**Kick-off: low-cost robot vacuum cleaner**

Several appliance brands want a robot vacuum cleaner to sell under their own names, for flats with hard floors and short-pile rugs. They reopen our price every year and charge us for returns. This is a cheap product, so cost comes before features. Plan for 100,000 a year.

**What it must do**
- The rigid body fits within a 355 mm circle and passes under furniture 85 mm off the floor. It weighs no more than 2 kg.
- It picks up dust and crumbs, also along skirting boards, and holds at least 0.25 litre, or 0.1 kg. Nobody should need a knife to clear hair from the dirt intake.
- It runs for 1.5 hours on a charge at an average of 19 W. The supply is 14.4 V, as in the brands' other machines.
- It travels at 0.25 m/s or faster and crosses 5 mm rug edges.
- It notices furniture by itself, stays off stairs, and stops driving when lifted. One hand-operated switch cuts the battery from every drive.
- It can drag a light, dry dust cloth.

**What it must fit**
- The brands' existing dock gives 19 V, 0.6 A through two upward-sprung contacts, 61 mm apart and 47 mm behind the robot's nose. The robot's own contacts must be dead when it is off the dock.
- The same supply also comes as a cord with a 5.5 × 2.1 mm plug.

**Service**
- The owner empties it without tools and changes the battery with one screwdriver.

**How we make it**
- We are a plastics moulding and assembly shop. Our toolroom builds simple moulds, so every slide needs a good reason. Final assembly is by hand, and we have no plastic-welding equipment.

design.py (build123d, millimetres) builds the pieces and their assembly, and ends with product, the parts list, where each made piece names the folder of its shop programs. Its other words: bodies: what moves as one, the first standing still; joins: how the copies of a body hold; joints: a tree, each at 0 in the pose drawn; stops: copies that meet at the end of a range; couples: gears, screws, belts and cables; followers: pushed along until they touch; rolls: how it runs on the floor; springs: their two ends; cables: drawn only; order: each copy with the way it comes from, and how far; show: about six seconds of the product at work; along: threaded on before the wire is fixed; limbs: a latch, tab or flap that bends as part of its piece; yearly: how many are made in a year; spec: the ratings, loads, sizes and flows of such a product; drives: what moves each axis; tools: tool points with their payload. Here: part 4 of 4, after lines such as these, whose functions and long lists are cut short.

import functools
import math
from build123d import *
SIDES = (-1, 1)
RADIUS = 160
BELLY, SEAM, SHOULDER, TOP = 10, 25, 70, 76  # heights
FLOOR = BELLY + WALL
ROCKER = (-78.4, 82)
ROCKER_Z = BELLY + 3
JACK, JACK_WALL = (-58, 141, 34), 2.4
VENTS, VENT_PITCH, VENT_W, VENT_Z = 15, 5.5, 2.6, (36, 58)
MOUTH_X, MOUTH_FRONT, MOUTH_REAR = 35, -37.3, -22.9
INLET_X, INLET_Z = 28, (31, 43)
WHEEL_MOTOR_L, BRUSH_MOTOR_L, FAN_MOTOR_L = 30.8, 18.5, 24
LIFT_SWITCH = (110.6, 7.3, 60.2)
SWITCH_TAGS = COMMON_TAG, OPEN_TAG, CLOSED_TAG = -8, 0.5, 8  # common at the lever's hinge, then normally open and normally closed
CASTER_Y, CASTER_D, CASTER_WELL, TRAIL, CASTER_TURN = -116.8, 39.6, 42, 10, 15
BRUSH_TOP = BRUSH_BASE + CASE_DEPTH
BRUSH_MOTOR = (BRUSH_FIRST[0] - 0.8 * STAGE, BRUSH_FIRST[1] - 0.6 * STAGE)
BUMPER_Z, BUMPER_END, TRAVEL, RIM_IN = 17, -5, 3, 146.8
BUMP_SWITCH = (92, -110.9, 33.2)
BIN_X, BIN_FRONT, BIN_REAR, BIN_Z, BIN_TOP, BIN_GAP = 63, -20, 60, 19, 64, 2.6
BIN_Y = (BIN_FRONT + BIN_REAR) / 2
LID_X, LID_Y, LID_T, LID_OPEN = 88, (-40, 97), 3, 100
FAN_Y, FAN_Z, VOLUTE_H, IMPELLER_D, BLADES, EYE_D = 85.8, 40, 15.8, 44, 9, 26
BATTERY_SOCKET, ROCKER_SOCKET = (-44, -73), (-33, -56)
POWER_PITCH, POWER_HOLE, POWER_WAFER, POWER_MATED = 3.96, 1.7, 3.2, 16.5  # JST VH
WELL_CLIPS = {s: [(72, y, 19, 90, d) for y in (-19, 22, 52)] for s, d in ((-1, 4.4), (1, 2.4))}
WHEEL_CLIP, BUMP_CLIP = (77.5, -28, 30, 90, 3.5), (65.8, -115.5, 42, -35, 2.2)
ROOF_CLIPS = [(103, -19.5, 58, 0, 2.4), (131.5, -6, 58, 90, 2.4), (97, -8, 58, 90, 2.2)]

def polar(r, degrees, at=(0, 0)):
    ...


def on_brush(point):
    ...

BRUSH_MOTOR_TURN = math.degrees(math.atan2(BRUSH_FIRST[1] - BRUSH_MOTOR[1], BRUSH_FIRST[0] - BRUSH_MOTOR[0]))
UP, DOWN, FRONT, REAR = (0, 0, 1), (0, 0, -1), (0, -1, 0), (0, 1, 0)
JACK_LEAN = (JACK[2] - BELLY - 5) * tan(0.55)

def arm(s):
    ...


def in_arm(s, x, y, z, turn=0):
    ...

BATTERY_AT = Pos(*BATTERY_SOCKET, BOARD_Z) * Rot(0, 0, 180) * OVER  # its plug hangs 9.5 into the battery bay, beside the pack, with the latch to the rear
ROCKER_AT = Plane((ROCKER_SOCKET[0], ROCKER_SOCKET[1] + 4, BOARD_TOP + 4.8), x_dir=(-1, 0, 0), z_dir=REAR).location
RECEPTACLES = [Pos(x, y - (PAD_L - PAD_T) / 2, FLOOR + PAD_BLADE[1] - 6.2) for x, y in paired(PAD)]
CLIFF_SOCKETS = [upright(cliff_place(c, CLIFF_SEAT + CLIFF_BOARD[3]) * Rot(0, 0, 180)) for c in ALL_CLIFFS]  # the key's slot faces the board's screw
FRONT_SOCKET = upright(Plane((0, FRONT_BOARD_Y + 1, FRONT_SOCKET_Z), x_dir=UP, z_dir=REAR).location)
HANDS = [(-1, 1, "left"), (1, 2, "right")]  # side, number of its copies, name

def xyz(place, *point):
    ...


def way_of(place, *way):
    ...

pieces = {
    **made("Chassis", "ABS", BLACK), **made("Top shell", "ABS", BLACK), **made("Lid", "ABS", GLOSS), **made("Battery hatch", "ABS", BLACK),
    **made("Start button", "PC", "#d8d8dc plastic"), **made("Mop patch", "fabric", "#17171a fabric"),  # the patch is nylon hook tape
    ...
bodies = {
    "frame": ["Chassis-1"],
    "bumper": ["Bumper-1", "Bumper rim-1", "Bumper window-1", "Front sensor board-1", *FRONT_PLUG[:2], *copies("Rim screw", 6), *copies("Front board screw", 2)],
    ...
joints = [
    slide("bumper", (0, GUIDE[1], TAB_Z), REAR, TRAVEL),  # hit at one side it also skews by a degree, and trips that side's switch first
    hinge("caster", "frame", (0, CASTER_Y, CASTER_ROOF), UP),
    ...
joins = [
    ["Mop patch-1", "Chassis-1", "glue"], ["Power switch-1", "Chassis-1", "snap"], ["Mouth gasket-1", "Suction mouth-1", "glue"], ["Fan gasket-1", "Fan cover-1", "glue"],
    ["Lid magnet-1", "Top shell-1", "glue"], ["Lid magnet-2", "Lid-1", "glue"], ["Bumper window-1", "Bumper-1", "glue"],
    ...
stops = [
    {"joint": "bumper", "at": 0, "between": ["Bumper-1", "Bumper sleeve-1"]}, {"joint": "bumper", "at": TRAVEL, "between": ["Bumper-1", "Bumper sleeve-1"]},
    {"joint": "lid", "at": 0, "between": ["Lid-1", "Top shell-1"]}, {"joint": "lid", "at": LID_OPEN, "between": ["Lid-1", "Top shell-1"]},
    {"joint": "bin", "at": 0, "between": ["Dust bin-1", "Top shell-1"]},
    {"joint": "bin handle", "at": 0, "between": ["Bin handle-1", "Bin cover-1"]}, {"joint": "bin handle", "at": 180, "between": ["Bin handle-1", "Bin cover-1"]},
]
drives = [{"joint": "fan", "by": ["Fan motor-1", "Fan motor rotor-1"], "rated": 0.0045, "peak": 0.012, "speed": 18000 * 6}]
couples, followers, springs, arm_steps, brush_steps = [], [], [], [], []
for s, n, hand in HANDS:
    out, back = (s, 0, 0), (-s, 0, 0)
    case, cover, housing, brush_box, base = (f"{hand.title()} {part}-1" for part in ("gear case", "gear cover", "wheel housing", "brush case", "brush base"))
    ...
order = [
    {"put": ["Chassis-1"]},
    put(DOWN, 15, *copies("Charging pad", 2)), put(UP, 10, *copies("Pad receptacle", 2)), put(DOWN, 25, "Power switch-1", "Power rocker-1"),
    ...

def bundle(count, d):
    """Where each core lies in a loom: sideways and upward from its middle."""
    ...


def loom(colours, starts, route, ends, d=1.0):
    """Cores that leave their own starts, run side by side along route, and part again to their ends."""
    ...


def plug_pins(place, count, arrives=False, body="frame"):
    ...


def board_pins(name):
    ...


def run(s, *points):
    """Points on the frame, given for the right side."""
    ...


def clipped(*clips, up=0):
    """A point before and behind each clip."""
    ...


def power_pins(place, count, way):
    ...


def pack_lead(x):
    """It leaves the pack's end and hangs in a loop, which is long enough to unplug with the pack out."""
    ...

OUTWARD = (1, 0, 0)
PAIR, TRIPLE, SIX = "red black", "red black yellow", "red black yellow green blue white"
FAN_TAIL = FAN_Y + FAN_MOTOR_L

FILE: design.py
cables = [
    *loom("red white black", [pack_lead(-BATTERY_SOCKET[0] + k * POWER_PITCH) for k in (-1, 0, 1)], [], power_pins(BATTERY_AT, 3, -1), 1.6),
    *loom(SIX, board_pins("front board"), [("frame", (8, -118, 59)), ("bumper", (3, -126, 47))], plug_pins(FRONT_SOCKET, 6, True, "bumper")),
    *loom(PAIR, board_pins("pads"), [], [[*run(s, *way), ("frame", xyz(at, 0, 0, 12.5), DOWN)] for s, way, at in
                                         zip(SIDES, ([(24, -117, 54), (30, -121, 38)], [(-8, -117, 57), (16, -120, 52), (29.5, -121, 38)]), RECEPTACLES)], 1.2),
    *loom("red red", power_pins(ROCKER_AT, 2, 1)[::-1], run(-1, (40, -29.4, 63.5), (48, -29, 59), (55, -31, 47), (64, -33, 32), (70.5, -28, 22), *clipped(*WELL_CLIPS[-1], up=0.6), (75, 69, 37)),
          [run(1, (ROCKER[0], ROCKER[1] + 3.5 * k, ROCKER_Z + 17, DOWN)) for k in SIDES], 1.6),
    *loom(PAIR, board_pins("jack"), run(-1, (31, -33.5, 57), (43, -35, 51), (60, -37, 29), (70, -29, 19), *clipped(*WELL_CLIPS[-1], up=-0.85), (67, 66, 19), (60, 82, 26), (58, 106, 34)),
          [run(1, (JACK[0] - 2 * k, JACK[1] - JACK_LEAN - 13, JACK[2], REAR)) for k in SIDES], 1.2),
    *loom("red yellow black", board_pins("fan"), run(1, (36, -33, 58), (52, -33, 45), (64, -34, 29), (70.5, -28, 20.5), *clipped(*WELL_CLIPS[1]), (68, 70, 22), (56, 92, 31), (24, FAN_TAIL + 10, 41)),
          [run(1, (15, FAN_TAIL + 10, FAN_Z + 3), (9, FAN_TAIL + 3, FAN_Z, FRONT)), run(1, (0, FAN_TAIL, FAN_Z + 8, FRONT)),
           run(1, (0, FAN_TAIL + 11, FAN_Z), (-9, FAN_TAIL + 3, FAN_Z, FRONT))]),
]
for s, n, hand in HANDS:
    (lx, ly, lz), (bx, by, bz) = LIFT_SWITCH, BUMP_SWITCH
    encoder = [[(f"{hand} suspension", xyz(in_arm(s, -7, 12.6 + v, -s * u - WHEEL_MOTOR_L - 4.7), 0, 0, 0), way_of(arm(s), 1, 0, 0))] for u, v in bundle(6, 1.2)]
    terminals = [run(s, (*polar(9.3 * k, BRUSH_MOTOR_TURN, on_brush(BRUSH_MOTOR)), BRUSH_TOP + BRUSH_MOTOR_L + 2.6, way)) for k, way in ((-1, FRONT), (1, (1, -0.8, 0)))]
    cables += [
        *loom(SIX, board_pins(f"{hand} wheel"), run(s, (72, -54, 56), (75, -47, 40), (76.5, -38, 31), *clipped(WHEEL_CLIP), (78, -20, 36), (78.5, -19.5, 45)), encoder),
        *loom("green green", board_pins(f"{hand} lift"), run(s, (84, -65, 63), (97, -44, 63), (97, -20, 61.5), *clipped(ROOF_CLIPS[2]), (96.5, 9, 59)),
              [run(s, (lx - 8.3, ly + 7, lz, OUTWARD)), run(s, (lx - 10, ly + 7.5, lz + 2.4), (lx + 0.5, ly + 7, lz + 1, (1, 0, -0.6)))]),
        *loom(PAIR, board_pins(f"{hand} brush"), [], terminals[::s]),
        *loom("white white", board_pins(f"{hand} bump"), run(s, (53, -114, 57), (58, -112.5, 46), *clipped(BUMP_CLIP), (76, -121.5, 42.5), (85, -116, 44)),
              [run(s, (bx - x, by + 7, bz + 1, DOWN)) for x in (COMMON_TAG, OPEN_TAG)[::s]]),
        *loom(TRIPLE, board_pins(f"{hand} front cliff"), run(s, (35, -120, 59), (33, -131, 47)), plug_pins(CLIFF_SOCKETS[2 * n - 2], 3, True)),
        *loom(TRIPLE, board_pins(f"{hand} side cliff"), run(s, (54, -33, 62), (72, -24, 59), (90, -19.5, 58), *clipped(ROOF_CLIPS[0]), (124, -19.5, 58), (130.5, -15.5, 58),
                                                            *clipped(ROOF_CLIPS[1]), (133.5, 7, 58), (142, 14, 51)), plug_pins(CLIFF_SOCKETS[2 * n - 1], 3, True)),
    ]

product = {
    "name": "Robot vacuum cleaner",
    "yearly": 100000,
    "pieces": pieces, "bodies": bodies, "joins": joins, "joints": joints, "stops": stops, "couples": couples, "followers": followers,
    "springs": springs, "drives": drives, "cables": cables, "order": order,
    "limbs": [{"name": "flap", "of": "Bin flap-1", "box": [[-INLET_X - 3, -10, -1], [INLET_X + 3, 8, 1.5]], "at": [0, 8, 0], "axis": [-1, 0, 0], "range": [0, 50]}],
    "rolls": {"along": list(FRONT), "wheels": [["left wheel", "Tyre-1"], ["right wheel", "Tyre-2"], ["caster roller", "Caster roller-1"]]},
    "tools": [{"on": "Dust bin-1", "at": [0, BIN_Y, BIN_Z + 15], "payload_kg": 0.1}],
    "show": [
        {"move": {"start button": 0.3}, "seconds": 0.2},
        {"move": {"start button": 0, "caster": 90 - CASTER_TURN, "fan": 720, "flap": 45, "left brush": 120, "right brush": 120}, "seconds": 0.6},
        {"move": {"roll": 500, "fan": 6480, "left brush": 1560, "right brush": 1560}, "seconds": 2, "steady": True},
        {"move": {"bumper": TRAVEL, "fan": 7200, "left brush": 1680, "right brush": 1680}, "seconds": 0.3},
        {"move": {"bumper": 0, "roll": 350, "caster": 270 - CASTER_TURN, "fan": 9360, "left brush": 2160, "right brush": 2160}, "seconds": 1},
        {"move": {"flap": 0, "lid": LID_OPEN}, "seconds": 0.9},
        {"move": {"bin handle": 90}, "seconds": 0.4},
        {"move": {"bin": 70}, "seconds": 0.9},
    ],
    "spec": {"size": [None, None, TOP], "grams": 1600, "volts": 14.4, "watts": 19, "run_hours": 1.5,
             "flows": [{"of": "air", "in": [0, (MOUTH_FRONT + MOUTH_REAR) / 2, FLOOR], "out": [0, RADIUS - 4, sum(VENT_Z) / 2], "open": {"flap": 45}}]},
}
